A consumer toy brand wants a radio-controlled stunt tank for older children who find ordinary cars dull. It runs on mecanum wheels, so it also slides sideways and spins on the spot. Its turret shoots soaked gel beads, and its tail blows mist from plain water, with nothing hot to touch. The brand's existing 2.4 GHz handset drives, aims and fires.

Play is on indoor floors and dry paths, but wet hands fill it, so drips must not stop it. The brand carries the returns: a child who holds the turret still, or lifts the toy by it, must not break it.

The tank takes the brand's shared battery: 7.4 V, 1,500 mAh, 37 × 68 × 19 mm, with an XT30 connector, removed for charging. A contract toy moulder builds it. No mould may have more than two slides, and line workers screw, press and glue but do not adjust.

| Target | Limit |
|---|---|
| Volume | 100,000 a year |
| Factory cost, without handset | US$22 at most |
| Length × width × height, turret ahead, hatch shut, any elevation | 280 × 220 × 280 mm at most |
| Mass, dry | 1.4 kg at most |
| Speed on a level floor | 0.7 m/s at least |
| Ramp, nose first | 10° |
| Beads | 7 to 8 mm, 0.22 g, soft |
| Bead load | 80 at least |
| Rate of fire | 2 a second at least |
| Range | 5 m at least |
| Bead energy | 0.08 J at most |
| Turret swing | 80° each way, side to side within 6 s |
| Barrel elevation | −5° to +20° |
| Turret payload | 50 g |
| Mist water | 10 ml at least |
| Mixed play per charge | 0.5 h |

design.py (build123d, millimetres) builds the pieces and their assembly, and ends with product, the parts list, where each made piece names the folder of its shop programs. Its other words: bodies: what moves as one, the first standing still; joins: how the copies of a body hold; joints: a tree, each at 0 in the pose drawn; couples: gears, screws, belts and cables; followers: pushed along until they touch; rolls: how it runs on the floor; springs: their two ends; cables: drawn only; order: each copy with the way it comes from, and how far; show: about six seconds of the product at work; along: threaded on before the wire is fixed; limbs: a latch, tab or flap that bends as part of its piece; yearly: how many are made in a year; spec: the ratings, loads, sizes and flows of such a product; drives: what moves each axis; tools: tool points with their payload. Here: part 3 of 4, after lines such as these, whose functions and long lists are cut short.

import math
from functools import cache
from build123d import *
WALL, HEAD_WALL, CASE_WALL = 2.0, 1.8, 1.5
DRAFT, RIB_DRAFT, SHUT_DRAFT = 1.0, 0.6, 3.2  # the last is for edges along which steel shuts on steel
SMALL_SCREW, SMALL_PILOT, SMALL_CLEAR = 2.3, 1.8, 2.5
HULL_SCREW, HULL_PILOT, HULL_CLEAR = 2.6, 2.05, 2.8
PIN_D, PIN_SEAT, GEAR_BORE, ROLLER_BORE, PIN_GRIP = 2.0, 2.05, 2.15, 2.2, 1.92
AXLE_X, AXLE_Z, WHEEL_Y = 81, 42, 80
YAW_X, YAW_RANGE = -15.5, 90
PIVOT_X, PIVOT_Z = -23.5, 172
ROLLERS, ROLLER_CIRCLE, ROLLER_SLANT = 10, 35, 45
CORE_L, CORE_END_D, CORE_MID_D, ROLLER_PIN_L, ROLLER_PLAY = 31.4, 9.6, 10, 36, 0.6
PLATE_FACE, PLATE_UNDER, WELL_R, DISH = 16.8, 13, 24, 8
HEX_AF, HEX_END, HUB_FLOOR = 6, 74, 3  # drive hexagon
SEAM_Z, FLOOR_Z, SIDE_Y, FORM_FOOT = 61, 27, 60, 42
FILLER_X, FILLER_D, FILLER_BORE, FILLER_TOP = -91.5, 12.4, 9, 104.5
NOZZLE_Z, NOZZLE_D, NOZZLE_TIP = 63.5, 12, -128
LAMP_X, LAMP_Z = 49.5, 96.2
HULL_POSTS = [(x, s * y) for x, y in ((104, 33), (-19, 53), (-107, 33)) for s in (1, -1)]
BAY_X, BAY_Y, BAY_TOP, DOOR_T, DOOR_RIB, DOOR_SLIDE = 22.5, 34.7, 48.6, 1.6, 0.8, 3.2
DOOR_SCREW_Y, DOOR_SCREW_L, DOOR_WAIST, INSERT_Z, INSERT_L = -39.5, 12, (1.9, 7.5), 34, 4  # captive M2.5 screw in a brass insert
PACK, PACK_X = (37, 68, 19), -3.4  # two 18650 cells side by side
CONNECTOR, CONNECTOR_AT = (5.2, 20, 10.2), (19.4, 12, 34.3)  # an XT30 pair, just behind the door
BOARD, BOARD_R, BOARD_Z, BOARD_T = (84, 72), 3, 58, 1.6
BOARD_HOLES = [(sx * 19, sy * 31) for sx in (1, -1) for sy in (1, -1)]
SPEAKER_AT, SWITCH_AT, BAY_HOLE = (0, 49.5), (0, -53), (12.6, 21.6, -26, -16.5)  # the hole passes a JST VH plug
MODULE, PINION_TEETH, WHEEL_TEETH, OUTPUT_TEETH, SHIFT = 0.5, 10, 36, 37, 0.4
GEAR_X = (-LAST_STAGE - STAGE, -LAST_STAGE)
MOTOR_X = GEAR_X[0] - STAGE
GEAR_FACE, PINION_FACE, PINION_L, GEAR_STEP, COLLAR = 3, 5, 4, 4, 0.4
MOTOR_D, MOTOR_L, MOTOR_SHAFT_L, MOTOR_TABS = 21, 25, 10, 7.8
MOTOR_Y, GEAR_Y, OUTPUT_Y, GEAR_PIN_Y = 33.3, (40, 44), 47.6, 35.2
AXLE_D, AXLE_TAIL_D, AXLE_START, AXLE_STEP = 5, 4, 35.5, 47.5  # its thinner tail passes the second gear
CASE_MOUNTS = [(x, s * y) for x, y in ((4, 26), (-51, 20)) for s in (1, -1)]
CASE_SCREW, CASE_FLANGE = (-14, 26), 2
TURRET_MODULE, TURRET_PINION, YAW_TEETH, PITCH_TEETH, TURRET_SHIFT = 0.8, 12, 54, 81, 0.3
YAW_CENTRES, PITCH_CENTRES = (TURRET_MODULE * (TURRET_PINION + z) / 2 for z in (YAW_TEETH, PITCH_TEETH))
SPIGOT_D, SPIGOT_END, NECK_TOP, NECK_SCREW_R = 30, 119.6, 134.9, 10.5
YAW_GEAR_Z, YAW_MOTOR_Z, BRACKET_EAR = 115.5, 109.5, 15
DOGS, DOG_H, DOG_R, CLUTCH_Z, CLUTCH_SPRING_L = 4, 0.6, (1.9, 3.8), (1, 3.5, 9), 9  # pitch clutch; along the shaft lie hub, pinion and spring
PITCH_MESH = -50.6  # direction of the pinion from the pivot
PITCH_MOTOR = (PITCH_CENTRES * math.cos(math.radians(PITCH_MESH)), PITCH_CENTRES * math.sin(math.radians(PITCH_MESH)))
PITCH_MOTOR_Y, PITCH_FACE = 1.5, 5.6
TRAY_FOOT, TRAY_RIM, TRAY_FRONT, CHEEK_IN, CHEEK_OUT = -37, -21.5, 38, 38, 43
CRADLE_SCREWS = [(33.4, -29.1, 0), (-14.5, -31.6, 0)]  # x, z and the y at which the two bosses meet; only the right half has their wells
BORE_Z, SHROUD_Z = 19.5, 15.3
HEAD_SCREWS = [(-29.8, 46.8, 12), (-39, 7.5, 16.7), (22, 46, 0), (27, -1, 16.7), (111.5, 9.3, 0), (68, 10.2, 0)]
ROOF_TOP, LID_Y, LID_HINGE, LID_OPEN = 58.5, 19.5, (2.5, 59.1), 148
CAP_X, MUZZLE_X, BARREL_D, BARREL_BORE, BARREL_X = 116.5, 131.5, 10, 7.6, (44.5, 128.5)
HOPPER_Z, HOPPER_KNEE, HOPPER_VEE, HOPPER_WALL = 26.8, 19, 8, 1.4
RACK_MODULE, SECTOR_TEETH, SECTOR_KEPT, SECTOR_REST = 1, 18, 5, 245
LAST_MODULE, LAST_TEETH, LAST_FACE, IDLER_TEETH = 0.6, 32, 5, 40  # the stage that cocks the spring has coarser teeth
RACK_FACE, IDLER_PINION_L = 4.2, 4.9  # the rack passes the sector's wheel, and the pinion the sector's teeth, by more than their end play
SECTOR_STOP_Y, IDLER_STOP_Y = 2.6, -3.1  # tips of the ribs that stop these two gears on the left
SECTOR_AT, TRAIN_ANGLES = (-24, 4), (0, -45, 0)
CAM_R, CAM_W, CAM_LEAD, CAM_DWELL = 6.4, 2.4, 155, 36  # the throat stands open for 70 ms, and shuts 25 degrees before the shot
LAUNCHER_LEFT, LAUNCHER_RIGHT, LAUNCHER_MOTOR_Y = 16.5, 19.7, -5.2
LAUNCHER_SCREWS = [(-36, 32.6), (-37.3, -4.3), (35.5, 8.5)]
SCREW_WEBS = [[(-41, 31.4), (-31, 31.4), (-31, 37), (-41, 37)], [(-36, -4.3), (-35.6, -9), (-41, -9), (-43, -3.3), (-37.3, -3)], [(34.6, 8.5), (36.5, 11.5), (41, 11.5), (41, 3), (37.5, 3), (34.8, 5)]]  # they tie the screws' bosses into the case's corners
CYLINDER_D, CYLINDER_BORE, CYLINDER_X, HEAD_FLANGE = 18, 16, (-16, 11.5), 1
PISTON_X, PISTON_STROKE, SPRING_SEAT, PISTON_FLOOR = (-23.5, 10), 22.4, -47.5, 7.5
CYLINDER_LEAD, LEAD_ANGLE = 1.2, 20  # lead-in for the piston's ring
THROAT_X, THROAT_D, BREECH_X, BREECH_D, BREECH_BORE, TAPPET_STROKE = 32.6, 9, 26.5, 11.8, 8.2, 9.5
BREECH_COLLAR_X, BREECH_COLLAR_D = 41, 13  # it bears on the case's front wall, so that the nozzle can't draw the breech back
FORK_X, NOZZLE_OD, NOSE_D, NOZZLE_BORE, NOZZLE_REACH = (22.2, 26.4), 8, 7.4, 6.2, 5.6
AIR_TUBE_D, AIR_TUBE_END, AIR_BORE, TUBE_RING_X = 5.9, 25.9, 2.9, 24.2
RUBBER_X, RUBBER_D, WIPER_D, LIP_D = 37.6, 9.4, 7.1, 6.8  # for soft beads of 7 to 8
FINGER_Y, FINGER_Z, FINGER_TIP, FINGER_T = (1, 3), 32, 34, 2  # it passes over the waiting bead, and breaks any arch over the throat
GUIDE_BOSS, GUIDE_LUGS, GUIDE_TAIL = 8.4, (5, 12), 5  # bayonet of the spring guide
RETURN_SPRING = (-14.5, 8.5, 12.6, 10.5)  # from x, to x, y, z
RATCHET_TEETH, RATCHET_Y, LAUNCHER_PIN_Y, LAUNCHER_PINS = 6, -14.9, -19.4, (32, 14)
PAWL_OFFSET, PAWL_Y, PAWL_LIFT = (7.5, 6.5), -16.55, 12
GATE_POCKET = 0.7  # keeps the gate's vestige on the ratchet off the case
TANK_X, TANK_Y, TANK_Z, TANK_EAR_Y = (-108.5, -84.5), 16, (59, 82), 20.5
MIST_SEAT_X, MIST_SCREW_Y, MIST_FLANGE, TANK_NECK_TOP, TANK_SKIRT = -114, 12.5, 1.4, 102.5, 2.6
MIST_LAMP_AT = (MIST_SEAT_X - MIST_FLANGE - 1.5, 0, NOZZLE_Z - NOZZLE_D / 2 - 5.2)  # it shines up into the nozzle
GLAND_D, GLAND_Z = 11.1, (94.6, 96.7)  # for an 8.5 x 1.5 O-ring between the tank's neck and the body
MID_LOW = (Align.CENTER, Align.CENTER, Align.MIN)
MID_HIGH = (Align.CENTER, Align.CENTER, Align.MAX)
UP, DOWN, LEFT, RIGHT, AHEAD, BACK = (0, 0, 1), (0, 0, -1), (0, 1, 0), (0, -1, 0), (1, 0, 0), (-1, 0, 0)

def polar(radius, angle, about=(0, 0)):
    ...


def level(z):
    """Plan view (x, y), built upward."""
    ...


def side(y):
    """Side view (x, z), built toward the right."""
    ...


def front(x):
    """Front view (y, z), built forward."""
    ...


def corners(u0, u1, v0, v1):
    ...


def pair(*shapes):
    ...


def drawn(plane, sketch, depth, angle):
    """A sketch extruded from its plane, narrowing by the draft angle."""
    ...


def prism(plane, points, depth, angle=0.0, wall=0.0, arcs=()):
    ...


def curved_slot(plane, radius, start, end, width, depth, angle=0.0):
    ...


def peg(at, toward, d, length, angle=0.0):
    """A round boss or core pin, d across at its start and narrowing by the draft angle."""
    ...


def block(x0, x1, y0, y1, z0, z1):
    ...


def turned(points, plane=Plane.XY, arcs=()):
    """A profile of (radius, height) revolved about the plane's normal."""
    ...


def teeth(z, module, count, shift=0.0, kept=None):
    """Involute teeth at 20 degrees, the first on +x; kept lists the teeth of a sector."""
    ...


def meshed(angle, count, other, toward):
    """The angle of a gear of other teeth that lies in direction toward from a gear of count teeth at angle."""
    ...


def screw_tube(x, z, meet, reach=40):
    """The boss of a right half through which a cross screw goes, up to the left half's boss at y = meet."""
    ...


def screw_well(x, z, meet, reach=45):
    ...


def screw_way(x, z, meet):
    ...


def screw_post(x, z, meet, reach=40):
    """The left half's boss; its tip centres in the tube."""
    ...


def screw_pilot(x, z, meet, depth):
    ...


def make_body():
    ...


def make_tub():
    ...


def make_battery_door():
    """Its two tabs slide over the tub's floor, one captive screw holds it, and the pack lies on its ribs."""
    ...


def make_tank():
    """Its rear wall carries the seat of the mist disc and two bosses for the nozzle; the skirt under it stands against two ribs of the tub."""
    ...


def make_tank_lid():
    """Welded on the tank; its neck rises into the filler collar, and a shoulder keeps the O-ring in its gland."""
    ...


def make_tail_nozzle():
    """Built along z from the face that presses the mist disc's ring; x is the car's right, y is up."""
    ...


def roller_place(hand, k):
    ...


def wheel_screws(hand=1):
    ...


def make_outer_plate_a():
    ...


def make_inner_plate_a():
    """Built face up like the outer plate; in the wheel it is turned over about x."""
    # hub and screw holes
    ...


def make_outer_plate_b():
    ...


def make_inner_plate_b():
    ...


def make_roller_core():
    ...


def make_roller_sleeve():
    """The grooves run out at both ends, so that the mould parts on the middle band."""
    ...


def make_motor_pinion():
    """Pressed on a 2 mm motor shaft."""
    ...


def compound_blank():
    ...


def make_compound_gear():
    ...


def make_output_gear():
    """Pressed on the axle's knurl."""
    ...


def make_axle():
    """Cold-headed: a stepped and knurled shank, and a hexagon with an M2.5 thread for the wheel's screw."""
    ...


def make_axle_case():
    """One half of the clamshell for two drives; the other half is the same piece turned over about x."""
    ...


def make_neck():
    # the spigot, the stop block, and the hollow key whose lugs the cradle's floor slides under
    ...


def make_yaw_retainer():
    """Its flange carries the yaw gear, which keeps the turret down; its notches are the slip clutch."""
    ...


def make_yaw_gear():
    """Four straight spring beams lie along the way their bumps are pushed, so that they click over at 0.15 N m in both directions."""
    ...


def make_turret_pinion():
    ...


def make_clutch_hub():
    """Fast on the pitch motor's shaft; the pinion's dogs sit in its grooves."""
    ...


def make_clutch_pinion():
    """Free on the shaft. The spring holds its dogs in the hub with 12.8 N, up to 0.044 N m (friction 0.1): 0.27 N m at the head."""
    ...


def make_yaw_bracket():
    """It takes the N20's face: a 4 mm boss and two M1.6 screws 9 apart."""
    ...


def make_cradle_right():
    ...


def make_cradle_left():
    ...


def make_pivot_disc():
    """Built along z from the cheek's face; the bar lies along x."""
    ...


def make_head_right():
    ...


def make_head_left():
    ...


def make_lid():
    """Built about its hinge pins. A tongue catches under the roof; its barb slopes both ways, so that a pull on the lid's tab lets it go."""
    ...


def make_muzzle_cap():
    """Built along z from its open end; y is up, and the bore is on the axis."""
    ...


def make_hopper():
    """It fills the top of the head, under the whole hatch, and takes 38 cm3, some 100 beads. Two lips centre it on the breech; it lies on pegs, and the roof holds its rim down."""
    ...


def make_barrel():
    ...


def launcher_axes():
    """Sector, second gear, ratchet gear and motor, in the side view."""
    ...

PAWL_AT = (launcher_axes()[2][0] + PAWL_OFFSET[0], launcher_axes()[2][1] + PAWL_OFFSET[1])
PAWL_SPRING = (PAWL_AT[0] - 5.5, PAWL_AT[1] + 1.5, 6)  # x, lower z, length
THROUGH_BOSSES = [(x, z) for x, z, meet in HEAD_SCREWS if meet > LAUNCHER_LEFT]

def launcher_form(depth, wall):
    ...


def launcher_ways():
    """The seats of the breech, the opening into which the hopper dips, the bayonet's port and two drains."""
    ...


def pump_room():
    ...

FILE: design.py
def launcher_half(depth, saddle_foot):
    """Tray, cylinder saddles and stops, and piston rail, alike in both halves."""
    rib = lambda x0, x1, z0, z1, tip: prism(side(-tip), corners(x0, x1, z0, z1), depth - CASE_WALL + 0.3 - tip, -RIB_DRAFT)
    pump_end = CYLINDER_X[1] + HEAD_FLANGE
    with BuildPart() as half:
        add(launcher_form(depth, 0))
        add(launcher_form(depth, CASE_WALL), mode=Mode.SUBTRACT)
        add([rib(-13, -11.7, saddle_foot, 29, 0), rib(10.3, 11.6, 9.3, 29, 0), rib(SPRING_SEAT + 1, CYLINDER_X[0] - 2, BORE_Z - 0.7, BORE_Z + 0.7, 6),
             rib(CYLINDER_X[0] - 1.4, CYLINDER_X[0] - 0.1, BORE_Z + 8.2, 29, 0), rib(pump_end + 0.1, pump_end + 1.5, BORE_Z + 6.3, 29, 0),
             rib(BREECH_X + 0.3, BREECH_X + 1.5, 11.5, BORE_Z + 3, 0)])
        add([prism(side(0), web, depth, -RIB_DRAFT) & launcher_form(depth, CASE_WALL / 2) for web in SCREW_WEBS])
        add([pump_room(), *launcher_ways()], mode=Mode.SUBTRACT)
    return half.part


def make_launcher_right():
    sector, second, first, motor = launcher_axes()
    floor = -LAUNCHER_RIGHT + CASE_WALL
    post = lambda at, d, tip: peg((at[0], tip, at[1]), RIGHT, d, tip - floor + 0.3, -RIB_DRAFT)
    rib = lambda x0, x1, z0, z1, tip: prism(side(tip), corners(x0, x1, z0, z1), tip - floor + 0.3, -RIB_DRAFT)
    x, z, length = PAWL_SPRING
    with BuildPart() as half:
        add(launcher_half(LAUNCHER_RIGHT, 15))
        add([rib(11, 14, 9.3, BORE_Z - 6.3, 0) - pump_room(), rib(13, 21, 10.6, 11.9, 0)])  # takes the piston's blow on the cylinder head
        add([post(sector, 4.4, -11.6), rib(sector[0] - 3.5, sector[0] - 1.3, sector[1] - 0.6, sector[1] + 0.6, -2.8 - LAST_FACE),
             post(second, 4.4, -15.2), rib(second[0] - 3.3, second[0] - 1.3, second[1] - 0.6, second[1] + 0.6, -11.6), post(PAWL_AT, 2.8, PAWL_Y + 1.15),
             rib(x - 2.8, x + 2.8, z + length + 0.04, z + length + 1.2, -15.1), *[rib(x + s * 2.25 - 0.55, x + s * 2.25 + 0.55, z + 3, z + length + 0.5, -15.1) for s in (1, -1)],
             *[peg((x, floor - 1, z), RIGHT, 5, 1.8) for x, z in (sector, second, first)], *[screw_tube(x, z, 0, LAUNCHER_RIGHT - 0.5) for x, z in LAUNCHER_SCREWS]])
        add([*[peg((x, floor - 1.3, z), LEFT, PIN_SEAT, 10) for x, z in (sector, second, first)], *[peg((x, -15, z), RIGHT, 8, 6) for x, z in THROUGH_BOSSES],
             *[cut for x, z in LAUNCHER_SCREWS for cut in (screw_well(x, z, 0), *screw_way(x, z, 0))]], mode=Mode.SUBTRACT)
    return half.part


def motor_cup(grow, start, length, angle):
    """The outline of a 280 motor: 24.2 round, 18.3 over the flats."""
    x, z = launcher_axes()[3]
    plane = Plane((x, start, z), x_dir=AHEAD, z_dir=LEFT)
    with BuildSketch(plane) as sketch:
        Circle(12.1 + grow)
        Rectangle(30, 18.3 + 2 * grow, mode=Mode.INTERSECT)
    return drawn(plane, sketch.sketch, length, angle)


def motor_pocket():
    return motor_cup(0.02, LAUNCHER_MOTOR_Y, 25, -RIB_DRAFT)


def launcher_windows():
    """The return spring goes in by the one when the case is shut; the tappet's finger runs in the other."""
    x0, x1, y, z = RETURN_SPRING
    return [block(x0, x1 + 0.3, LAUNCHER_LEFT - CASE_WALL - 0.3, LAUNCHER_LEFT + 1, z - 2.15, z + 2.15), block(FORK_X[1] - TAPPET_STROKE - FINGER_T - 0.4, 21, -1, FINGER_Y[1] + 0.5, 26, 31)]


def make_launcher_left():
    sector, second, first, motor = launcher_axes()
    floor = LAUNCHER_LEFT - CASE_WALL
    post = lambda at, d, tip: peg((at[0], tip, at[1]), LEFT, d, floor + 0.3 - tip, -RIB_DRAFT)
    rib = lambda x0, x1, z0, z1, tip: prism(side(floor + 0.3), corners(x0, x1, z0, z1), floor + 0.3 - tip, RIB_DRAFT)
    pin_seat = lambda at, mouth, pin: [peg((at[0], mouth - 0.01, at[1]), LEFT, PIN_SEAT + 0.8, 0.5, 45), peg((at[0], mouth, at[1]), LEFT, PIN_SEAT, LAUNCHER_PIN_Y + pin + 0.2 - mouth)]
    x0, x1, _, spring_z = RETURN_SPRING  # two ribs guide the return spring, and a third is its seat
    channel = [*(rib(x0 - 1, x1 + 2.5, z - 0.55, z + 0.55, 10.3) for z in (spring_z - 2.8, spring_z + 2.8)), rib(x0 - 1.5, x0, spring_z - 3.35, spring_z + 3.35, 10.3)]
    keeper = peg((PAWL_AT[0] + 1.4, PAWL_Y + 1.25, PAWL_AT[1] + 1.2), LEFT, 2.6, LAUNCHER_MOTOR_Y - PAWL_Y - 1.8, -RIB_DRAFT)  # keeps the pawl on its post
    stops = [rib(x + start, x + start + 2, z - 0.75, z + 0.75, tip) for (x, z), start, tip in ((sector, 1.5, SECTOR_STOP_Y), (second, 1.7, IDLER_STOP_Y))]  # the sector's lies in the slot of the tappet's fin
    with BuildPart() as half:
        mirror(launcher_half(LAUNCHER_LEFT, 9.3), about=Plane.XZ)
        cup = motor_cup(1.2, LAUNCHER_MOTOR_Y - 1.4, LAUNCHER_LEFT - LAUNCHER_MOTOR_Y + 1.4, -RIB_DRAFT)
        add([cup & (launcher_form(LAUNCHER_LEFT, 0).mirror(Plane.XZ) + launcher_form(10, CASE_WALL + 0.1)), peg((first[0], LAUNCHER_MOTOR_Y - 1.4, first[1]), LEFT, 4.2, floor - LAUNCHER_MOTOR_Y + 1.7, -RIB_DRAFT),
             post(sector, 4.2, 7.8), post(second, 4.2, 2.8), *stops,
             rib(-13.15, -11.55, 5.3, 10, 6.5), rib(-12.5, -9.7, 5.3, 7.6, 10.3), rib(10.15, 11.75, 5.3, 10, 6.5), *channel, keeper, *[screw_post(x, z, 0, LAUNCHER_LEFT + 0.5) for x, z in LAUNCHER_SCREWS]])
        add([motor_pocket(), peg((motor[0], -8, motor[1]), LEFT, 8.1, 4), block(-14, 13, 0, 10.25, 6.85, 14.45), block(x0 + 0.5, -11, 10, floor, spring_z - 2.3, spring_z + 2.3), *launcher_windows(),
             *pin_seat(sector, 7.8, LAUNCHER_PINS[0]), *pin_seat(second, 2.8, LAUNCHER_PINS[0]), *pin_seat(first, LAUNCHER_MOTOR_Y - 1.4, LAUNCHER_PINS[1]),
             *[peg((x, 12, z), LEFT, 7.3, 6) for x, z in THROUGH_BOSSES],
             *[screw_pilot(x, z, 0, 16) for x, z in LAUNCHER_SCREWS]], mode=Mode.SUBTRACT)
    return half.part


def make_sector_gear():
    """Built along z from the piston's middle plane toward the gear train; its leading tooth is on +x. The arc on its back is the tappet's cam."""
    end = 2.5 + LAST_FACE
    with BuildPart() as gear:
        extrude(teeth(-2.5, RACK_MODULE, SECTOR_TEETH, kept=range(1 - SECTOR_KEPT, 1)), amount=5)
        extrude(teeth(2.5, LAST_MODULE, LAST_TEETH, -SHIFT), amount=LAST_FACE)
        add([turned([(2.6, 2), (6, 2), (6.1, end), (2.5, end)]), turned([(2.5, -2.5), (4.9, -2.5), (4.8, 0), (2.6, 0)])], mode=Mode.SUBTRACT)
        add(curved_slot(level(-5.5), CAM_R, CAM_LEAD - CAM_DWELL, CAM_LEAD, CAM_W, 3))
        Hole(GEAR_BORE / 2)
    return gear.part


def make_launcher_gear():
    """The second reduction gear; its pinion drives the sector's wheel, which clears its own by more than their end play."""
    face = GEAR_FACE - COLLAR
    with BuildPart() as gear:
        extrude(teeth(0, MODULE, IDLER_TEETH, -SHIFT), amount=face)
        extrude(teeth(face, LAST_MODULE, PINION_TEETH, SHIFT), amount=IDLER_PINION_L)
        add(turned([(4.3, face - 0.9), (7.6, face - 0.9), (7.7, face), (4.2, face)]), mode=Mode.SUBTRACT)
        Cylinder(2, COLLAR, align=MID_HIGH)
        Hole(GEAR_BORE / 2)
    return gear.part


def make_ratchet_gear():
    """The first reduction gear, with a ratchet on its back."""
    with BuildPart() as gear:
        add(compound_blank())
        pitch = 360 / RATCHET_TEETH
        add(prism(level(-3), [p for k in range(RATCHET_TEETH) for p in (polar(5, pitch * k), polar(3.7, pitch * k))], 3))
        add(turned([(1.7, -3), (3, -3), (2.9, GATE_POCKET - 3), (1.8, GATE_POCKET - 3)]), mode=Mode.SUBTRACT)
        Hole(GEAR_BORE / 2)
    return gear.part


def make_pawl():
    """Built about its pivot; the spigot on its back centres the spring."""
    tip = (-PAWL_OFFSET[0], 3.75 - PAWL_OFFSET[1])
    with BuildPart() as pawl:
        with BuildSketch(level(-1.05)):
            Circle(2.7)
            Polygon(tip, (tip[0] + 0.9, tip[1] + 0.1), (-4, -1.2), (0, -2), (0, 1.5), (tip[0], 1.5), align=None)
            Circle(1.5, mode=Mode.SUBTRACT)
        extrude(amount=2.3)
        add(block(-6.3, -4.7, 1.4, 3.2, -0.8, 0.8))
    return pawl.part


def make_cylinder():
    """Its rear end leads the piston's ring in."""
    with BuildPart() as tube:
        Cylinder(CYLINDER_D / 2, CYLINDER_X[1] - CYLINDER_X[0], align=MID_LOW)
        Hole(CYLINDER_BORE / 2)
        add(peg((0, 0, CYLINDER_LEAD), DOWN, CYLINDER_BORE, CYLINDER_LEAD, -LEAD_ANGLE), mode=Mode.SUBTRACT)
    return tube.part


def make_cylinder_head():
    """Pressed into the cylinder up to its flange. The nozzle slides on its tube, over a 4 x 1.2 O-ring, squeezed by a fifth."""
    plug, r, tube = CYLINDER_X[1] - PISTON_X[1], CYLINDER_BORE / 2 + 0.04, AIR_TUBE_D / 2
    ring, end, bore = TUBE_RING_X - PISTON_X[1], AIR_TUBE_END - PISTON_X[1], AIR_BORE / 2
    groove = [(tube - 0.03, ring - 0.8), (2.15, ring - 0.8), (2.15, ring + 0.8), (tube - 0.05, ring + 0.8), (tube - 0.05, end - 0.4), (tube - 0.4, end)]
    with BuildPart() as head:
        add(turned([(2.4, 0), (7.7, 0), (r, 0.4), (r, plug), (CYLINDER_D / 2, plug), (CYLINDER_D / 2, plug + HEAD_FLANGE), (tube, plug + HEAD_FLANGE), *groove, (bore - 0.03, end), (bore + 0.13, 0.7)]))
    return head.part


def make_piston():
    """Built along the bore, x forward. The rack is underneath; two pairs of fins ride on the case's rails."""
    (tail, nose), axis = PISTON_X, front(0)
    pitch, line = math.pi * RACK_MODULE, SECTOR_AT[1] + RACK_MODULE * SECTOR_TEETH / 2 - BORE_Z
    flank, slope = SECTOR_AT[0] + 4.1, math.tan(math.radians(20))
    rack = [(tail, -5), (tail, line + 1.25)]
    for k in range(SECTOR_KEPT):
        x0, x1 = flank + k * pitch - pitch / 2 + 0.1, flank + k * pitch
        rack += [(x0 - 1.25 * slope, line + 1.25), (x0 + 0.8 * slope, line - 0.8), (x1 - 0.8 * slope, line - 0.8), (x1 + 1.25 * slope, line + 1.25)]
    with BuildPart() as piston:
        add(turned([(0, tail), (5.8, tail), (5.8, nose - 4.6), (7.85, nose - 4.3), (7.85, nose - 3.3), (6.7, nose - 3.2), (6.7, nose - 1.2), (7.85, nose - 1.1), (7.85, nose - 0.3), (7.55, nose), (0, nose)], axis))
        add(block(tail, nose - 4.6, -4, 4, -8, line + 1.25), mode=Mode.SUBTRACT)
        add(prism(side(2.5), rack + [(rack[-1][0], -4)], RACK_FACE))
        add(pair(*[prism(side(-4.5), corners(tail, nose - 4.5, z - 0.55, z + 0.55), 2.9) for z in (-1.45, 1.45)]))
        add(peg((tail - 0.01, 0, 0), AHEAD, 9, PISTON_FLOOR - tail + 0.01, RIB_DRAFT), mode=Mode.SUBTRACT)
    return piston.part


def make_spring_guide():
    """It goes in from behind when the case is shut, and locks by a quarter turn; a rib of the head then lies in its driver's slot."""
    r, (lug_w, lug_l) = GUIDE_BOSS / 2, GUIDE_LUGS
    with BuildPart() as guide:
        add(turned([(1.9, -GUIDE_TAIL), (r - 0.05, -GUIDE_TAIL), (r, -1.55), (r, 0), (3.05, 0), (2.78, 25.5), (2.3, 26.5), (1.45, 26.5)]))
        add(block(-lug_w / 2, lug_w / 2, -8, 8, -2, 0) & turned([(r - 1, -1.55), (lug_l / 2, -1.55), (lug_l / 2, 0), (r - 1, 0)]))
        add(block(-5, 5, -0.8, 0.8, -GUIDE_TAIL, 1.8 - GUIDE_TAIL), mode=Mode.SUBTRACT)
    return guide.part


def tappet_fin():
    """The face that the cam bears on; it straddles the sector's pin."""
    x, z = SECTOR_AT
    face = x + TAPPET_STROKE - CAM_R - CAM_W / 2
    with BuildSketch(side(7.6)) as fin:
        Polygon(*corners(face - 2.4, face, z - 7, z + 7.3), align=None)
        with Locations(SECTOR_AT):
            Circle(2.6)
        Polygon(*corners(face, face + 3, z - 7, z + 7), align=None, mode=Mode.SUBTRACT)
        SlotCenterPoint((x + 2, z), (x, z), PIN_D + 0.4, mode=Mode.SUBTRACT)
    return drawn(side(7.6), fin.sketch, 4.8, RIB_DRAFT)


def make_tappet():
    """The sector's cam draws it back, holds it and lets it return gently. Its fork carries the nozzle, and a finger on the fork stirs the hopper."""
    fin, (x0, x1) = tappet_fin(), FORK_X
    tail, stem, foot, top = fin.bounding_box().max.X - 2.4, x1 - 0.1 - FINGER_T, BORE_Z + 5.65, FINGER_Z + FINGER_T
    finger = [(stem, foot + 0.5), (stem + FINGER_T, foot + 0.5), (stem + FINGER_T, FINGER_Z), (FINGER_TIP - 2.5, FINGER_Z), (FINGER_TIP, top - 0.6), (FINGER_TIP, top), (stem, top)]
    with BuildPart() as tappet:
        add(prism(side(10.1), [(tail, 7), (x1, 7), (x1, BORE_Z + 5.8), (x0, BORE_Z + 5.8), (x0, 14.3), (tail, 14.3)], 2.5))
        add([fin, block(RETURN_SPRING[1], RETURN_SPRING[1] + 1.5, 10, 14.7, 8.5, 12.5)])
        add([prism(side(7.7), corners(x, x + 1.3, BORE_Z - 5.8, BORE_Z + 5.8), 6.7, RIB_DRAFT) for x in (x0, x1 - 1.3)])
        add([prism(side(7.6), corners(stem - 0.1, x1, foot, foot + 1), 6.6, RIB_DRAFT), prism(side(FINGER_Y[1]), finger, FINGER_Y[1] - FINGER_Y[0])])
        add(peg((x0 - 1, 0, BORE_Z), AHEAD, NOZZLE_OD + 0.1, 7), mode=Mode.SUBTRACT)
    return tappet.part


def make_air_nozzle():
    """Its bore seals on the O-ring of the cylinder head's tube, and its nose in the breech rubber."""
    length, r, nose, bore = THROAT_X + NOZZLE_REACH - FORK_X[0], NOZZLE_OD / 2, NOSE_D / 2, NOZZLE_BORE / 2
    collar = [(r, 1.4), (5.2, 1.4), (5.5, 1.8), (5.5, 2.4), (5.2, 2.8), (r, 2.8)]
    with BuildPart() as nozzle:
        add(turned([(bore + 0.2, 0), (r, 0), *collar, (r - 0.1, length - 3.2), (nose, length - 2.2), (nose, length - 0.25), (nose - 0.2, length),
                    (2.3, length), (2.3, length - 1.6), (bore - 0.12, length - 3.1), (bore, 0.55)]))
    return nozzle.part


def breech_bore():
    """The nozzle's way, then the seat of the rubber and the barrel's socket."""
    back, seat, socket = BREECH_X - THROAT_X, RUBBER_X - THROAT_X, BARREL_X[0] - THROAT_X
    return turned([(0, back - 1), (BREECH_BORE / 2 + 0.11, back - 1), (BREECH_BORE / 2, seat), (RUBBER_D / 2 - 0.07, seat), (RUBBER_D / 2, socket),
                   (BARREL_D / 2 - 0.03, socket), (BARREL_D / 2 + 0.03, socket + 6), (0, socket + 6)], front(0))


def make_breech():
    """Built along the bore, x forward from the feed throat's axis."""
    back, socket, r = BREECH_X - THROAT_X, BARREL_X[0] - THROAT_X, BREECH_D / 2
    stop, rim = BREECH_COLLAR_X - THROAT_X, BREECH_COLLAR_D / 2
    collar = [(r, stop - 0.1), (rim, stop), (rim, stop + 1), (6.2, stop + 1.5)]
    with BuildPart() as breech:
        add(turned([(0, back), (r, back), *collar, (6.2, socket + 4.5), (0, socket + 4.5)], front(0)))
        add(peg((0, 0, 0), UP, 13.1, HOPPER_Z - HOPPER_WALL - BORE_Z, RIB_DRAFT) & block(back, 9, -9, 9, 0, 9))
        add([breech_bore(), peg((0, 0, 0), UP, THROAT_D - 0.1, 8, -RIB_DRAFT)], mode=Mode.SUBTRACT)
    return breech.part


def make_breech_rubber():
    """Built along z from its rear. The rear lip seals on the nozzle's nose; the front lip holds the bead until the air comes."""
    length, r, bore = BARREL_X[0] - RUBBER_X, RUBBER_D / 2, BARREL_BORE / 2
    wiper = [(bore, 0), (WIPER_D / 2, 0.1), (WIPER_D / 2, 0.7), (bore, 1.3)]
    lip = [(bore, length - 2.2), (LIP_D / 2, length - 1.4), (LIP_D / 2, length - 1), (bore, length - 0.3), (bore, length)]
    with BuildPart() as rubber:
        add(turned([*wiper, *lip, (r + 0.1, length), (r, 0)]))
    return rubber.part


def coil(outer, wire, length):
    with BuildPart() as spring:
        Cylinder(outer / 2, length, align=MID_LOW)
        Hole(outer / 2 - wire)
    return spring.part

# Outside diameter, wire and fitted length. The main spring gives 7 to 11.2 N, the return spring 3.2 to 5 N, the clutch spring 12.8 N.
SPRINGS = {"main": (8, 0.7, PISTON_FLOOR - SPRING_SEAT), "return": (4.2, 0.4, RETURN_SPRING[1] - RETURN_SPRING[0]), "pawl": (3, 0.25, PAWL_SPRING[2]), "clutch": (6, 0.7, CLUTCH_SPRING_L)}


def make_main_spring():
    return coil(*SPRINGS["main"])


def make_return_spring():
    return coil(*SPRINGS["return"])


def make_clutch_spring():
    return coil(*SPRINGS["clutch"])


def make_pawl_spring():
    return coil(*SPRINGS["pawl"])


# ======== Board
SOCKET_Z = BOARD_Z + BOARD_T
CONNECTORS = {"PH": (2, 5.9, 4.5, 6, 0.75), "VH": (3.96, 7.9, 8.5, 9.4, 1.7)}  # JST series: pitch, length, width, height, hole
SOCKETS = {"front left": ("PH", 37, 13, 90), "front right": ("PH", 37, -13, 90), "rear left": ("PH", -37, 13, 90), "rear right": ("PH", -37, -13, 90),
           "yaw": ("PH", 9, 31, 0), "pitch": ("PH", 0, 31, 0), "speaker": ("PH", -9, 31, 0), "switch": ("PH", 0, -31, 0), "front lamp": ("PH", 37, 23, 90),
           "tail lamp": ("PH", -37, 23, 90), "mist": ("PH", -37, -23, 90), "battery": ("VH", 30, -29, 0), "launcher": ("VH", -9.5, -29, 0)}  # series, x, y, angle
AERIAL_AT = (-26.6, 29.4)


def socket_pins(name):
    series, x, y, angle = SOCKETS[name]
    return [polar(s * CONNECTORS[series][0] / 2, angle, (x, y)) for s in (-1, 1)]


def make_board():
    with BuildPart() as board:
        with BuildSketch():
            RectangleRounded(*BOARD, BOARD_R)
            with Locations(BOARD_HOLES):
                Circle(SMALL_CLEAR / 2, mode=Mode.SUBTRACT)
            for name, (series, *place) in SOCKETS.items():
                with Locations(socket_pins(name)):
                    Circle(CONNECTORS[series][4] / 2, mode=Mode.SUBTRACT)
            with Locations(AERIAL_AT):
                Circle(0.35, mode=Mode.SUBTRACT)
        extrude(amount=BOARD_T)
    return board.part


# ======== Bought parts
def pan_screw(d, length, head_d, head_h, point):
    with BuildPart() as screw:
        add(turned([(0, -length), (d / 2 - point / 2, -length), (d / 2, point - length), (d / 2, 0), (head_d / 2, 0), (head_d / 2, 0.55 * head_h), (0.33 * head_d, head_h), (0, head_h)]))
        with Locations((0, 0, head_h)):
            for angle in (0, 90):
                Box(0.55 * head_d, 0.13 * head_d, 0.6 * head_h, rotation=(0, 0, angle), align=MID_HIGH, mode=Mode.SUBTRACT)
    return screw.part


def make_door_screw():
    """The keeper grips its waist, and cannot pass back over the thread."""
    d, length = DOOR_WAIST
    with BuildPart() as screw:
        add(pan_screw(2.5, DOOR_SCREW_L, 5, 2.1, 0.4))
        add(turned([(d / 2, -length), (2, -length), (2, 0), (d / 2, 0)]), mode=Mode.SUBTRACT)
    return screw.part


def washer(outer, bore, length):
    with BuildPart() as ring:
        Cylinder(outer / 2, length, align=MID_HIGH)
        Hole(bore / 2)
    return ring.part


def dowel(length):
    with BuildPart() as pin:
        Cylinder(PIN_D / 2, length, align=MID_LOW)
        chamfer(pin.edges().filter_by(GeomType.CIRCLE), 0.2)
    return pin.part


def can_motor(d, flats, length, boss, rear_boss, tabs):
    """A brushed motor's can: its front is on z = 0. boss and rear_boss are (diameter, height), tabs (offset, width, length)."""
    with BuildPart() as can:
        with BuildSketch():
            Circle(d / 2)
            Rectangle(d + 1, flats, mode=Mode.INTERSECT)
        extrude(amount=-length)
        fillet(can.faces().sort_by(Axis.Z)[-1].edges(), 0.9)
        Cylinder(boss[0] / 2, boss[1], align=MID_LOW)
        Cylinder(PIN_D / 2 + 0.02, 8, mode=Mode.SUBTRACT)
        with Locations((0, 0, -length)):
            Cylinder(rear_boss[0] / 2, rear_boss[1], align=MID_HIGH)
            with Locations((tabs[0], 0), (-tabs[0], 0)):
                Box(0.4, tabs[1], tabs[2], align=MID_HIGH)
    return can.part


def make_wheel_motor():
    return can_motor(MOTOR_D, MOTOR_D + 1, MOTOR_L, (6, 1.5), (6.2, 1.9), (MOTOR_TABS, 2, 5))


def make_launcher_motor():
    return can_motor(24.2, 18.3, 30.8, (8, 2), (8, 1.75), (8, 2.4, 3.5))


def make_motor_shaft():
    with BuildPart() as shaft:
        with Locations((0, 0, -2.9)):
            Cylinder(PIN_D / 2, MOTOR_SHAFT_L + 2.9, align=MID_LOW)
        chamfer(shaft.edges().group_by(Axis.Z)[-1], 0.2)
    return shaft.part


def make_gear_motor():
    """N20: a 12 x 10 gearbox 9 long, and a can 15 long behind it."""
    with BuildPart() as motor:
        Box(12, 10, 1.5, align=MID_HIGH)
        with Locations((0, 0, -8)):
            Box(12, 10, 1, align=MID_HIGH)
        with Locations((4.9, -3.9, -0.5), (-4.9, 3.9, -0.5)):
            Cylinder(1, 8, align=MID_HIGH)
        with Locations((-1.8, -1.8, -8.2)):
            Cylinder(2.9, 3.2, align=MID_LOW)
        Cylinder(2, 0.8, align=MID_LOW)
        Cylinder(1.53, 4, mode=Mode.SUBTRACT)
        with Locations((-4.5, 0), (4.5, 0)):
            Cylinder(0.8, 4, mode=Mode.SUBTRACT)
        with BuildSketch(level(-9)):
            Circle(6)
            Rectangle(13, 10, mode=Mode.INTERSECT)
        extrude(amount=-15)
        with Locations((0, 0, -24)):
            Cylinder(2.5, 1, align=MID_HIGH)
            with Locations((-4, 0), (4, 0)):
                Box(0.4, 1.8, 3, align=MID_HIGH)
    return motor.part


def make_gear_motor_shaft():
    with BuildPart() as shaft:
        with Locations((0, 0, -4.5)):
            Cylinder(1.5, 14.5, align=MID_LOW)
            Cylinder(3.6, 2.8, align=MID_LOW)
        add(block(-2, 2, 1, 2, 1, 11), mode=Mode.SUBTRACT)
    return shaft.part


def make_speaker():
    with BuildPart() as speaker:
        add(turned([(0, -4), (5, -4), (5, -2.5), (7.7, -2.5), (8.1, -1), (10, -1), (10, 0), (8.4, 0), (8.4, -0.3), (6.2, -0.3), (3.6, -1.2), (0, -0.4)]))
        add(block(-1.9, 1.9, -7, -5.3, -3.3, -2.5))
    return speaker.part


def make_switch():
    with BuildPart() as switch:
        Box(12.7, 6.9, 8, align=MID_LOW)
        add(block(-4.1, 4.1, -1.6, 1.6, 7, 9), mode=Mode.SUBTRACT)
        with GridLocations(4.7, 0, 3, 1):
            Box(1.2, 0.4, 3.2, align=MID_HIGH)
    return switch.part


def make_switch_lever():
    with BuildPart() as lever:
        add(block(-4, 0, -1.5, 1.5, 7.05, 12))
    return lever.part


def make_battery():
    with BuildPart() as pack:
        with BuildSketch(side(PACK[1] / 2)):
            SlotOverall(PACK[0], PACK[2])
        extrude(amount=PACK[1])
    return pack.part


def make_battery_connector():
    with BuildPart() as connector:
        with BuildSketch(side(CONNECTOR[1] / 2)) as section:
            Rectangle(CONNECTOR[0], CONNECTOR[2])
            chamfer(section.vertices().group_by(Axis.Y)[-1], 1.5)
        extrude(amount=CONNECTOR[1])
    return connector.part


def make_lamp():
    with BuildPart() as lamp:
        add(turned([(0, 0), (1.9, 0), (1.9, 1), (1.5, 1), (1.5, 3.66), (1.06, 4.72), (0, 5.16)], arcs=(5,)))
        with Locations((1.27, 0), (-1.27, 0)):
            Box(0.5, 0.5, 4, align=MID_HIGH)
    return lamp.part


def make_aerial():
    """A quarter wave at 2.4 GHz; its bare end goes through the board."""
    with BuildPart() as aerial:
        Cylinder(0.6, 31, align=MID_LOW)
        Cylinder(0.3, BOARD_T + 1, align=MID_HIGH)
    return aerial.part


def make_mist_disc():
    with BuildPart() as disc:
        add(turned([(0, -0.35), (8, -0.35), (8, 0.35), (4, 0.35), (4, -0.15), (0, -0.15)]))
    return disc.part


def make_mist_ring():
    with BuildPart() as ring:
        add(turned([(6.7, -1.5), (8.5, -1.5), (8.5, 1.5), (6.7, 1.5), (6.7, 0.35), (8, 0.35), (8, -0.35), (6.7, -0.35)]))
        add(block(-1.2, 1.2, 6, 9, 0.35, 2), mode=Mode.SUBTRACT)
    return ring.part


def make_wick():
    with BuildPart() as wick:
        Cylinder(2.55, 20, align=MID_HIGH)
    return wick.part


def o_ring(bore, cord):
    with BuildPart() as ring:
        Torus((bore + cord) / 2, cord / 2)
    return ring.part


def socket(series):
    """A keyed two-pin header."""
    pitch, length, width, height, hole = CONNECTORS[series]
    with BuildPart() as header:
        Box(length, width, height, align=MID_LOW)
        add([block(0.5 - length / 2, length / 2 - 0.5, 0.5 - width / 2, width / 2 - 0.5, 1.5, height), block(-0.6, 0.6, 0, width, 1.5, height)], mode=Mode.SUBTRACT)
    return header.part


def plug(series):
    pitch, length, width, height, hole = CONNECTORS[series]
    with BuildPart() as housing:
        add([block(0.48 - length / 2, length / 2 - 0.48, 0.48 - width / 2, width / 2 - 0.48, 1.5, height + 1), block(-0.5, 0.5, 0, width / 2, 2, height + 1)])
        with Locations((0, 0, height + 1)):
            Box(length, width, 1, align=MID_LOW)
    return housing.part


# ======== Places
def facing(at, toward, angle=0.0):
    """A piece's z along toward, its x forward (to the right, if z runs along the car), then turned about its z."""
    return Plane(at, x_dir=RIGHT if toward in (AHEAD, BACK) else AHEAD, z_dir=toward).location * Rot(0, 0, angle)


CORNERS = {"front left": (1, 1), "front right": (1, -1), "rear left": (-1, 1), "rear right": (-1, -1)}
MODULES = [Pos(AXLE_X, 0, AXLE_Z), Pos(-AXLE_X, 0, AXLE_Z) * Rot(0, 0, 180)]
WHEELS = [(facing((sx * AXLE_X, sy * WHEEL_Y, AXLE_Z), (0, sy, 0)), sx * sy) for sx, sy in CORNERS.values()]  # place and hand
ROLLER_PLACES = [wheel * roller_place(hand, k) for wheel, hand in WHEELS for k in range(ROLLERS)]
TURRET, HEAD = Pos(YAW_X, 0, 0), Pos(PIVOT_X, 0, PIVOT_Z)
NOZZLE = facing((MIST_SEAT_X, 0, NOZZLE_Z), BACK)
YAW_DRIVE = facing((YAW_X + YAW_CENTRES, 0, YAW_MOTOR_Z), UP)
PITCH_DRIVE = HEAD * facing((PITCH_MOTOR[0], PITCH_MOTOR_Y, PITCH_MOTOR[1]), RIGHT)
SWITCH = facing((*SWITCH_AT, FLOOR_Z + WALL + 8), DOWN)
SPEAKER = facing((*SPEAKER_AT, FLOOR_Z + WALL + 1), DOWN)
FRONT_LAMP, TAIL_LAMP = Pos(LAMP_X, 0, LAMP_Z), Pos(*MIST_LAMP_AT) * Rot(0, 0, 90)
MIST_DISC = NOZZLE * Pos(0, 0, -1.3)

# Each gear is turned so that it meshes with the one before.
SECOND_TURN = meshed(0, OUTPUT_TEETH, PINION_TEETH, 180)
FIRST_TURN = meshed(SECOND_TURN, WHEEL_TEETH, PINION_TEETH, 180)
MOTOR_TURN = meshed(FIRST_TURN, WHEEL_TEETH, PINION_TEETH, 180)
YAW_TURN, PITCH_TURN = meshed(0, YAW_TEETH, TURRET_PINION, 0), meshed(0, PITCH_TEETH, TURRET_PINION, PITCH_MESH)
IDLER_TURN = meshed(SECTOR_REST, LAST_TEETH, PINION_TEETH, TRAIN_ANGLES[0])
RATCHET_TURN = meshed(IDLER_TURN, IDLER_TEETH, PINION_TEETH, TRAIN_ANGLES[1])
LAUNCHER_TURN = meshed(RATCHET_TURN, WHEEL_TEETH, PINION_TEETH, TRAIN_ANGLES[2])


def drive_places(x, y, angle=0.0):
    """A place in each of the four wheel drives, z outward."""
    return [Plane((sx * (AXLE_X + x), sy * y, AXLE_Z), x_dir=(sx, 0, 0), z_dir=(0, sy, 0)).location * Rot(0, 0, angle) for sx, sy in CORNERS.values()]


def on_bore(x):
    return HEAD * Plane((x, 0, BORE_Z), x_dir=LEFT, z_dir=AHEAD).location


def in_head(at, y, toward=RIGHT, angle=0.0):
    """A place across the head; angle is counted as seen from the right."""
    return HEAD * facing((at[0], y, at[1]), toward, angle if toward == RIGHT else -angle)


def socket_place(name):
    series, x, y, angle = SOCKETS[name]
    return Pos(x, y, SOCKET_Z) * Rot(0, 0, angle)


SECTOR_AXIS, IDLER_AXIS, RATCHET_AXIS, LAUNCHER_AXIS = launcher_axes()
LAUNCHER_DRIVE = in_head(LAUNCHER_AXIS, LAUNCHER_MOTOR_Y)
SPRING_PLACES = {"main": on_bore(SPRING_SEAT), "return": HEAD * facing((RETURN_SPRING[0], *RETURN_SPRING[2:]), AHEAD), "pawl": HEAD * Pos(PAWL_SPRING[0], PAWL_Y, PAWL_SPRING[1]),
                 "clutch": PITCH_DRIVE * Pos(0, 0, CLUTCH_Z[2])}
SMALL_SOCKETS, LARGE_SOCKETS = ([name for name in SOCKETS if SOCKETS[name][0] == series] for series in CONNECTORS)

if __name__ == "__main__":
    screw, short_screw = pan_screw(SMALL_SCREW, 8, 4.4, 1.9, 1.8), pan_screw(SMALL_SCREW, 6, 4.4, 1.9, 1.8)
    hull_screw, hub_screw, motor_screw = pan_screw(HULL_SCREW, 10, 4.9, 2.15, 2.1), pan_screw(2.5, 10, 5, 2.1, 0.4), pan_screw(1.6, 3, 3.2, 1.3, 0.3)
    axle_case, axle, output_gear, compound_gear, motor_pinion = make_axle_case(), make_axle(), make_output_gear(), make_compound_gear(), make_motor_pinion()
    wheel_motor, motor_shaft, gear_motor, gear_motor_shaft, turret_pinion = make_wheel_motor(), make_motor_shaft(), make_gear_motor(), make_gear_motor_shaft(), make_turret_pinion()
    outer_plate_a, inner_plate_a, outer_plate_b, inner_plate_b = make_outer_plate_a(), make_inner_plate_a(), make_outer_plate_b(), make_inner_plate_b()
    roller_core, roller_sleeve, roller_pin, gear_pin, launcher_pin = make_roller_core(), make_roller_sleeve(), dowel(ROLLER_PIN_L), dowel(20), dowel(LAUNCHER_PINS[0])
    pivot_disc, lamp, small_socket, small_plug, large_socket, large_plug = make_pivot_disc(), make_lamp(), socket("PH"), plug("PH"), socket("VH"), plug("VH")
    tub, body, battery_door, battery, board, speaker = make_tub(), make_body(), make_battery_door(), make_battery(), make_board(), make_speaker()
    switch, switch_lever, tank, tank_lid, tail_nozzle = make_switch(), make_switch_lever(), make_tank(), make_tank_lid(), make_tail_nozzle()
    mist_disc, mist_ring, wick, yaw_bracket, neck, yaw_retainer, yaw_gear = make_mist_disc(), make_mist_ring(), make_wick(), make_yaw_bracket(), make_neck(), make_yaw_retainer(), make_yaw_gear()
    cradle_left, cradle_right, head_left, head_right, lid, hopper = make_cradle_left(), make_cradle_right(), make_head_left(), make_head_right(), make_lid(), make_hopper()
    muzzle_cap, barrel, breech, launcher_left, launcher_right, launcher_motor = make_muzzle_cap(), make_barrel(), make_breech(), make_launcher_left(), make_launcher_right(), make_launcher_motor()
    sector_gear, ratchet_gear, pawl, ratchet_pin, cylinder, cylinder_head = make_sector_gear(), make_ratchet_gear(), make_pawl(), dowel(LAUNCHER_PINS[1]), make_cylinder(), make_cylinder_head()
    piston, piston_ring, spring_guide, tappet, air_nozzle = make_piston(), o_ring(13, 1.5), make_spring_guide(), make_tappet(), make_air_nozzle()
    main_spring, return_spring, pawl_spring, battery_connector, aerial = make_main_spring(), make_return_spring(), make_pawl_spring(), make_battery_connector(), make_aerial()
    clutch_hub, clutch_pinion, clutch_spring = make_clutch_hub(), make_clutch_pinion(), make_clutch_spring()
    launcher_gear, breech_rubber, nozzle_ring, filler_ring = make_launcher_gear(), make_breech_rubber(), o_ring(4, 1.2), o_ring(8.5, 1.5)
    door_screw, screw_keeper, door_insert = make_door_screw(), washer(4.5, DOOR_WAIST[0] - 0.06, 0.5), washer(3.5, 2.5, INSERT_L)

    assembly = Compound(children=[
        Location() * tub,  # Tub-1
        Location() * body,  # Body-1
        *[facing((x, y, SEAM_Z - 2), DOWN) * hull_screw for x, y in HULL_POSTS],  # Hull screw
        Pos(0, 0, FLOOR_Z) * battery_door,  # Battery door-1
        facing((0, DOOR_SCREW_Y, FLOOR_Z), DOWN) * door_screw,  # Door screw-1
        facing((0, DOOR_SCREW_Y, FLOOR_Z + DOOR_T), DOWN) * screw_keeper,  # Screw keeper-1
        facing((0, DOOR_SCREW_Y, INSERT_Z), DOWN) * door_insert,  # Door insert-1
        Pos(PACK_X, 0, FLOOR_Z + DOOR_T + DOOR_RIB + PACK[2] / 2) * battery,  # Battery-1
        Pos(*CONNECTOR_AT) * battery_connector,  # Battery connector-1
        Pos(0, 0, BOARD_Z) * board,  # Board-1
        *[Pos(x, y, SOCKET_Z) * screw for x, y in BOARD_HOLES],  # Board screw
        *[socket_place(name) * small_socket for name in SMALL_SOCKETS],  # Small socket
        *[socket_place(name) * small_plug for name in SMALL_SOCKETS],  # Small plug
        *[socket_place(name) * large_socket for name in LARGE_SOCKETS],  # Large socket
        *[socket_place(name) * large_plug for name in LARGE_SOCKETS],  # Large plug
        Pos(*AERIAL_AT, SOCKET_Z) * aerial,  # Aerial-1
        SPEAKER * speaker,  # Speaker-1
        SWITCH * switch,  # Switch-1
        SWITCH * switch_lever,  # Switch lever-1
        FRONT_LAMP * lamp,  # Front lamp-1
        TAIL_LAMP * lamp,  # Tail lamp-1
        Location() * tank,  # Tank-1
        Location() * tank_lid,  # Tank lid-1
        Pos(FILLER_X, 0, sum(GLAND_Z) / 2) * filler_ring,  # Filler ring-1
        *[facing((FILLER_X, s * TANK_EAR_Y, TANK_Z[1]), DOWN) * screw for s in (1, -1)],  # Tank screw
        MIST_DISC * mist_disc,  # Mist disc-1
        MIST_DISC * mist_ring,  # Mist ring-1
        MIST_DISC * Pos(0, 0, -0.35) * wick,  # Wick-1
        NOZZLE * tail_nozzle,  # Tail nozzle-1
        *[NOZZLE * Pos(s * MIST_SCREW_Y, 0, MIST_FLANGE) * short_screw for s in (1, -1)],  # Nozzle screw
        *[module * Rot(turn, 0, 0) * axle_case for module in MODULES for turn in (0, 180)],  # Axle case
        *[module * Rot(turn, 0, 0) * Pos(*CASE_SCREW, CASE_FLANGE) * screw for module in MODULES for turn in (0, 180)],  # Case screw
        *[module * Pos(x, y, CASE_FLANGE) * hull_screw for module in MODULES for x, y in CASE_MOUNTS],  # Mount screw
        *[place * wheel_motor for place in drive_places(MOTOR_X, MOTOR_Y)],  # Wheel motor
        *[place * motor_shaft for place in drive_places(MOTOR_X, MOTOR_Y)],  # Wheel motor shaft
        *[place * motor_pinion for place in drive_places(MOTOR_X, MOTOR_Y + MOTOR_SHAFT_L - PINION_L, MOTOR_TURN)],  # Wheel pinion
        *[place * compound_gear for place in drive_places(GEAR_X[0], GEAR_Y[0], FIRST_TURN)],  # First gear
        *[place * compound_gear for place in drive_places(GEAR_X[1], GEAR_Y[1], SECOND_TURN)],  # Second gear
        *[place * gear_pin for x in GEAR_X for place in drive_places(x, GEAR_PIN_Y)],  # Gear pin
        *[place * output_gear for place in drive_places(0, OUTPUT_Y)],  # Output gear
        *[place * axle for place in drive_places(0, AXLE_START)],  # Axle
        *[wheel * outer_plate_a for wheel, hand in WHEELS if hand > 0],  # Outer plate A
        *[wheel * outer_plate_b for wheel, hand in WHEELS if hand < 0],  # Outer plate B
        *[wheel * Rot(180, 0, 0) * inner_plate_a for wheel, hand in WHEELS if hand > 0],  # Inner plate A
        *[wheel * Rot(180, 0, 0) * inner_plate_b for wheel, hand in WHEELS if hand < 0],  # Inner plate B
        *[wheel * facing((x, y, -DISH), DOWN) * screw for wheel, hand in WHEELS for x, y in wheel_screws(hand)],  # Plate screw
        *[wheel * Pos(0, 0, HEX_END - WHEEL_Y + HUB_FLOOR) * hub_screw for wheel, hand in WHEELS],  # Hub screw
        *[place * roller_core for place in ROLLER_PLACES],  # Roller core
        *[place * roller_sleeve for place in ROLLER_PLACES],  # Roller sleeve
        *[place * Pos(0, 0, -ROLLER_PIN_L / 2) * roller_pin for place in ROLLER_PLACES],  # Roller pin
        YAW_DRIVE * Rot(0, 0, 90) * yaw_bracket,  # Yaw bracket-1
        *[YAW_DRIVE * facing((0, s * BRACKET_EAR, 0), DOWN) * screw for s in (1, -1)],  # Bracket screw
        *[YAW_DRIVE * Pos(0, s * 4.5, 1.5) * motor_screw for s in (1, -1)],  # Motor screw
        YAW_DRIVE * Rot(0, 0, 90) * gear_motor,  # Turret motor-1
        PITCH_DRIVE * gear_motor,  # Turret motor-2
        YAW_DRIVE * Rot(0, 0, YAW_TURN) * gear_motor_shaft,  # Turret motor shaft-1
        PITCH_DRIVE * Rot(0, 0, PITCH_TURN) * gear_motor_shaft,  # Turret motor shaft-2
        YAW_DRIVE * Pos(0, 0, 3.5) * Rot(0, 0, YAW_TURN) * turret_pinion,  # Turret pinion-1
        PITCH_DRIVE * Pos(0, 0, CLUTCH_Z[0]) * Rot(0, 0, PITCH_TURN) * clutch_hub,  # Clutch hub-1
        PITCH_DRIVE * Pos(0, 0, CLUTCH_Z[1]) * Rot(0, 0, PITCH_TURN) * clutch_pinion,  # Clutch pinion-1
        SPRING_PLACES["clutch"] * clutch_spring,  # Clutch spring-1
        TURRET * neck,  # Neck-1
        TURRET * yaw_retainer,  # Yaw retainer-1
        TURRET * Pos(0, 0, YAW_GEAR_Z) * yaw_gear,  # Yaw gear-1
        *[TURRET * facing((s * NECK_SCREW_R, 0, SPIGOT_END - 1.8), DOWN) * screw for s in (1, -1)],  # Retainer screw
        HEAD * cradle_left,  # Cradle left-1
        HEAD * cradle_right,  # Cradle right-1
        *[in_head((x, z), meet - 3) * screw for x, z, meet in CRADLE_SCREWS],  # Cradle screw
        *[HEAD * facing((0, s * CHEEK_OUT, 0), (0, s, 0)) * pivot_disc for s in (1, -1)],  # Pivot disc
        *[HEAD * facing((0, s * (CHEEK_OUT + 1.8), 0), (0, s, 0)) * screw for s in (1, -1)],  # Disc screw
        HEAD * head_left,  # Head left-1
        HEAD * head_right,  # Head right-1
        *[in_head((x, z), meet - 3) * screw for x, z, meet in HEAD_SCREWS],  # Head screw
        HEAD * Pos(LID_HINGE[0], 0, LID_HINGE[1]) * lid,  # Lid-1
        HEAD * hopper,  # Hopper-1
        on_bore(CAP_X) * muzzle_cap,  # Muzzle cap-1
        on_bore(BARREL_X[0]) * barrel,  # Barrel-1
        HEAD * Pos(THROAT_X, 0, BORE_Z) * breech,  # Breech-1
        on_bore(RUBBER_X) * breech_rubber,  # Breech rubber-1
        HEAD * launcher_left,  # Launcher left-1
        HEAD * launcher_right,  # Launcher right-1
        *[in_head(at, -3) * screw for at in LAUNCHER_SCREWS],  # Launcher screw
        LAUNCHER_DRIVE * launcher_motor,  # Launcher motor-1
        LAUNCHER_DRIVE * motor_shaft,  # Launcher motor shaft-1
        LAUNCHER_DRIVE * Pos(0, 0, MOTOR_SHAFT_L - PINION_L) * Rot(0, 0, LAUNCHER_TURN) * motor_pinion,  # Launcher pinion-1
        in_head(RATCHET_AXIS, RATCHET_Y, LEFT, RATCHET_TURN) * ratchet_gear,  # Ratchet gear-1
        in_head(IDLER_AXIS, RATCHET_Y + GEAR_STEP, LEFT, IDLER_TURN) * launcher_gear,  # Launcher gear-1
        in_head(SECTOR_AXIS, 0, RIGHT, SECTOR_REST) * sector_gear,  # Sector gear-1
        *[in_head(at, LAUNCHER_PIN_Y, LEFT) * launcher_pin for at in (SECTOR_AXIS, IDLER_AXIS)],  # Launcher pin
        in_head(RATCHET_AXIS, LAUNCHER_PIN_Y, LEFT) * ratchet_pin,  # Ratchet pin-1
        in_head(PAWL_AT, PAWL_Y) * pawl,  # Pawl-1
        on_bore(CYLINDER_X[0]) * cylinder,  # Cylinder-1
        on_bore(PISTON_X[1]) * cylinder_head,  # Cylinder head-1
        on_bore(TUBE_RING_X) * nozzle_ring,  # Nozzle ring-1
        HEAD * Pos(0, 0, BORE_Z) * piston,  # Piston-1
        on_bore(PISTON_X[1] - 2.2) * piston_ring,  # Piston ring-1
        on_bore(SPRING_SEAT) * spring_guide,  # Spring guide-1
        HEAD * tappet,  # Tappet-1
        on_bore(FORK_X[0]) * air_nozzle,  # Air nozzle-1
        SPRING_PLACES["main"] * main_spring,  # Main spring-1
        SPRING_PLACES["return"] * return_spring,  # Return spring-1
        SPRING_PLACES["pawl"] * pawl_spring,  # Pawl spring-1
    ])


# ======== Product
def spot(place, *local):
    return [round(v, 2) for v in (place * Pos(*local)).position]


def heading(place, sign=1):
    return [round(sign * v, 4) for v in place.z_axis.direction]


def copies(name, first, last):
    return [f"{name}-{k}" for k in range(first, last + 1)]


def made(folder, material="ABS", finish="#1c1c1e plastic"):
    return {"folder": folder, "material": material, "finish": finish}


def bought(name, material, finish, grams, **more):
    return {"bought": name, "material": material, "finish": finish, "grams": grams, **more}


def hinge(body, on, place, axis=None, **more):
    return {"name": body, "type": "hinge", "on": on, "moves": body, "at": spot(place, 0, 0, 0), "axis": list(axis or heading(place)), **more}


def geared(follows, drive, ratio, *between):
    return {"follows": follows, "drive": drive, "ratio": -ratio, "between": list(between)}


def put(what, way=None, travel=15):
    return {"put": [what] if isinstance(what, str) else what, **({"from": list(way), "travel": travel} if way else {})}


def group(name, *steps):
    return {"group": name, "steps": list(steps)}


def leads(name, way, ends, d=1.2, apart=AHEAD):
    """A red and a black lead from a plug on the board along way, each to its own end; bare points lie on the hull."""
    top, cables = SOCKET_Z + CONNECTORS[SOCKETS[name][0]][3] + 2, []
    for s, colour, pin, end in zip((-1, 1), ("red", "black"), socket_pins(name), ends):
        stations = [p if isinstance(p[0], str) else ("hull", p) for p in way]
        stations = [("hull", (*pin, top)), ("hull", (*pin, top + 3))] + [(body, Vector(p) + Vector(apart) * s * (d + 0.1) / 2) for body, p in stations] + [p if isinstance(p[0], str) else ("hull", p) for p in end]
        cables.append({"d": d, "finish": f"{colour} plastic", "through": [[body, [round(v, 2) for v in p]] for body, p in stations]})
    return cables


def on(body, *points):
    return [(body, spot(HEAD, *p)) for p in points]


GREEN, WHITE = "#8cf03c plastic", "white plastic"
WHEEL_MOTOR, LAUNCHER_MOTOR, TURRET_MOTOR = (f"{motor}, with built-in 100 nF suppressor" for motor in (
    "brushed DC toy motor 21 x 25, 6 V, 9800 rpm, 0.78 A at stall, knurled shaft", "small brushed DC motor 280, 6 V, 9500 rpm, knurled shaft", "micro metal gear motor N20, 6 V, 30 rpm"))
SLIDE_SWITCH, MIST_UNIT = "slide switch SPDT, 12.7 x 6.9, 4 mm travel, lever 4", "piezo mesh mist disc 16 mm, 110 kHz, 1.5 W, in its silicone ring"
PIECES = {
    **{name: made(name.lower().replace(" ", "_")) for name in (
        "Tub", "Body", "Battery door", "Tank", "Tank lid", "Axle case", "Outer plate A", "Outer plate B", "Inner plate A", "Inner plate B", "Neck", "Yaw retainer", "Yaw bracket",
        "Cradle left", "Cradle right", "Pivot disc", "Head left", "Head right", "Lid", "Hopper", "Breech", "Launcher left", "Launcher right")},
    **{name: made(name.lower().replace(" ", "_"), "acetal (POM)", WHITE) for name in (
        "Output gear", "Yaw gear", "Sector gear", "Ratchet gear", "Pawl", "Cylinder head", "Spring guide", "Tappet", "Air nozzle", "Clutch pinion")},
    **{name: made(name.lower().replace(" ", "_"), "PA6", WHITE) for name in ("Turret pinion", "Clutch hub", "Piston", "Launcher gear")},
    **{name: made("motor_pinion", "PA6", WHITE) for name in ("Wheel pinion", "Launcher pinion")},
    **{name: made("compound_gear", "acetal (POM)", WHITE) for name in ("First gear", "Second gear")},
    **{name: made(name.lower().replace(" ", "_"), "spring steel", "steel") for name in ("Main spring", "Return spring", "Pawl spring", "Clutch spring")},
    "Roller core": made("roller_core", "PP", WHITE), "Roller sleeve": made("roller_sleeve", "TPE", GREEN),
    "Muzzle cap": made("muzzle_cap", "ABS", GREEN), "Tail nozzle": made("tail_nozzle", "PC", "#d8261c plastic"), "Board": made("board", "FR4", "green"),
    "Breech rubber": made("breech_rubber", "silicone", "white"),
    "Barrel": made("barrel", "aluminium 6063-T6", "aluminium"), "Cylinder": made("cylinder", "aluminium 6063-T6", "aluminium"),
    "Axle": {**made("axle", "cold-heading steel C10C", "zinc steel"), "threads": [{"male": False, "d": 2.5, "pitch": 0.45, "from": [0, 0, HEX_END - AXLE_START], "to": [0, 0, HEX_END - AXLE_START - 8]}]},
    **{f"{name} screw": {"bought": "TAPPING 2.3x8"} for name in ("Board", "Tank", "Case", "Plate", "Bracket", "Retainer", "Cradle", "Head", "Launcher")},
    "Disc screw": {"bought": "TAPPING 2.3x8", "finish": "blackened steel"}, "Hub screw": {"bought": "ISO7045 M2.5x10", "finish": "blackened steel"},  # hub and motor screws come with a locking patch
    "Nozzle screw": {"bought": "TAPPING 2.3x6"}, "Hull screw": {"bought": "TAPPING 2.6x10"}, "Mount screw": {"bought": "TAPPING 2.6x10"}, "Motor screw": {"bought": "ISO7045 M1.6x3"},
    "Door screw": bought("captive pan head screw M2.5x12, waisted", "steel", "zinc steel", 0.5, threads=[{"male": True, "d": 2.5, "pitch": 0.45, "from": [0, 0, -DOOR_WAIST[1]], "to": [0, 0, -DOOR_SCREW_L]}]),
    "Screw keeper": bought("nylon push-on retaining washer for M2.5, 0.5 thick", "PA6", WHITE, 0.01, flexible=True), "Door insert": {"bought": "INSERT M2.5x4"},
    "Roller pin": {"bought": "ISO2338 2x36"}, "Gear pin": {"bought": "ISO2338 2x20"}, "Launcher pin": {"bought": "ISO2338 2x32"}, "Ratchet pin": {"bought": "ISO2338 2x14"},
    # The sliding rings are 50 Shore A and greased: the piston's drags with 2 N, the nozzle's with 1 N.
    **{f"{name} ring": {"bought": f"ORING {size}", "material": "rubber NBR"} for name, size in (("Piston", "13x1.5"), ("Nozzle", "4x1.2"), ("Filler", "8.5x1.5"))},
    "Front lamp": {"bought": "LED 3", "finish": "clear"}, "Tail lamp": {"bought": "LED 3", "finish": "red"},
    "Wheel motor": bought(WHEEL_MOTOR, "steel", "zinc steel", 18.7), "Wheel motor shaft": bought(WHEEL_MOTOR, "steel", "steel", 0.3),
    "Launcher motor": bought(LAUNCHER_MOTOR, "steel", "zinc steel", 41.5), "Launcher motor shaft": bought(LAUNCHER_MOTOR, "steel", "steel", 0.3),
    "Turret motor": bought(TURRET_MOTOR, "steel", "zinc steel", 8.5, threads=[{"male": False, "d": 1.6, "pitch": 0.35, "from": [x, 0, 0], "to": [x, 0, -1.5]} for x in (-4.5, 4.5)]),
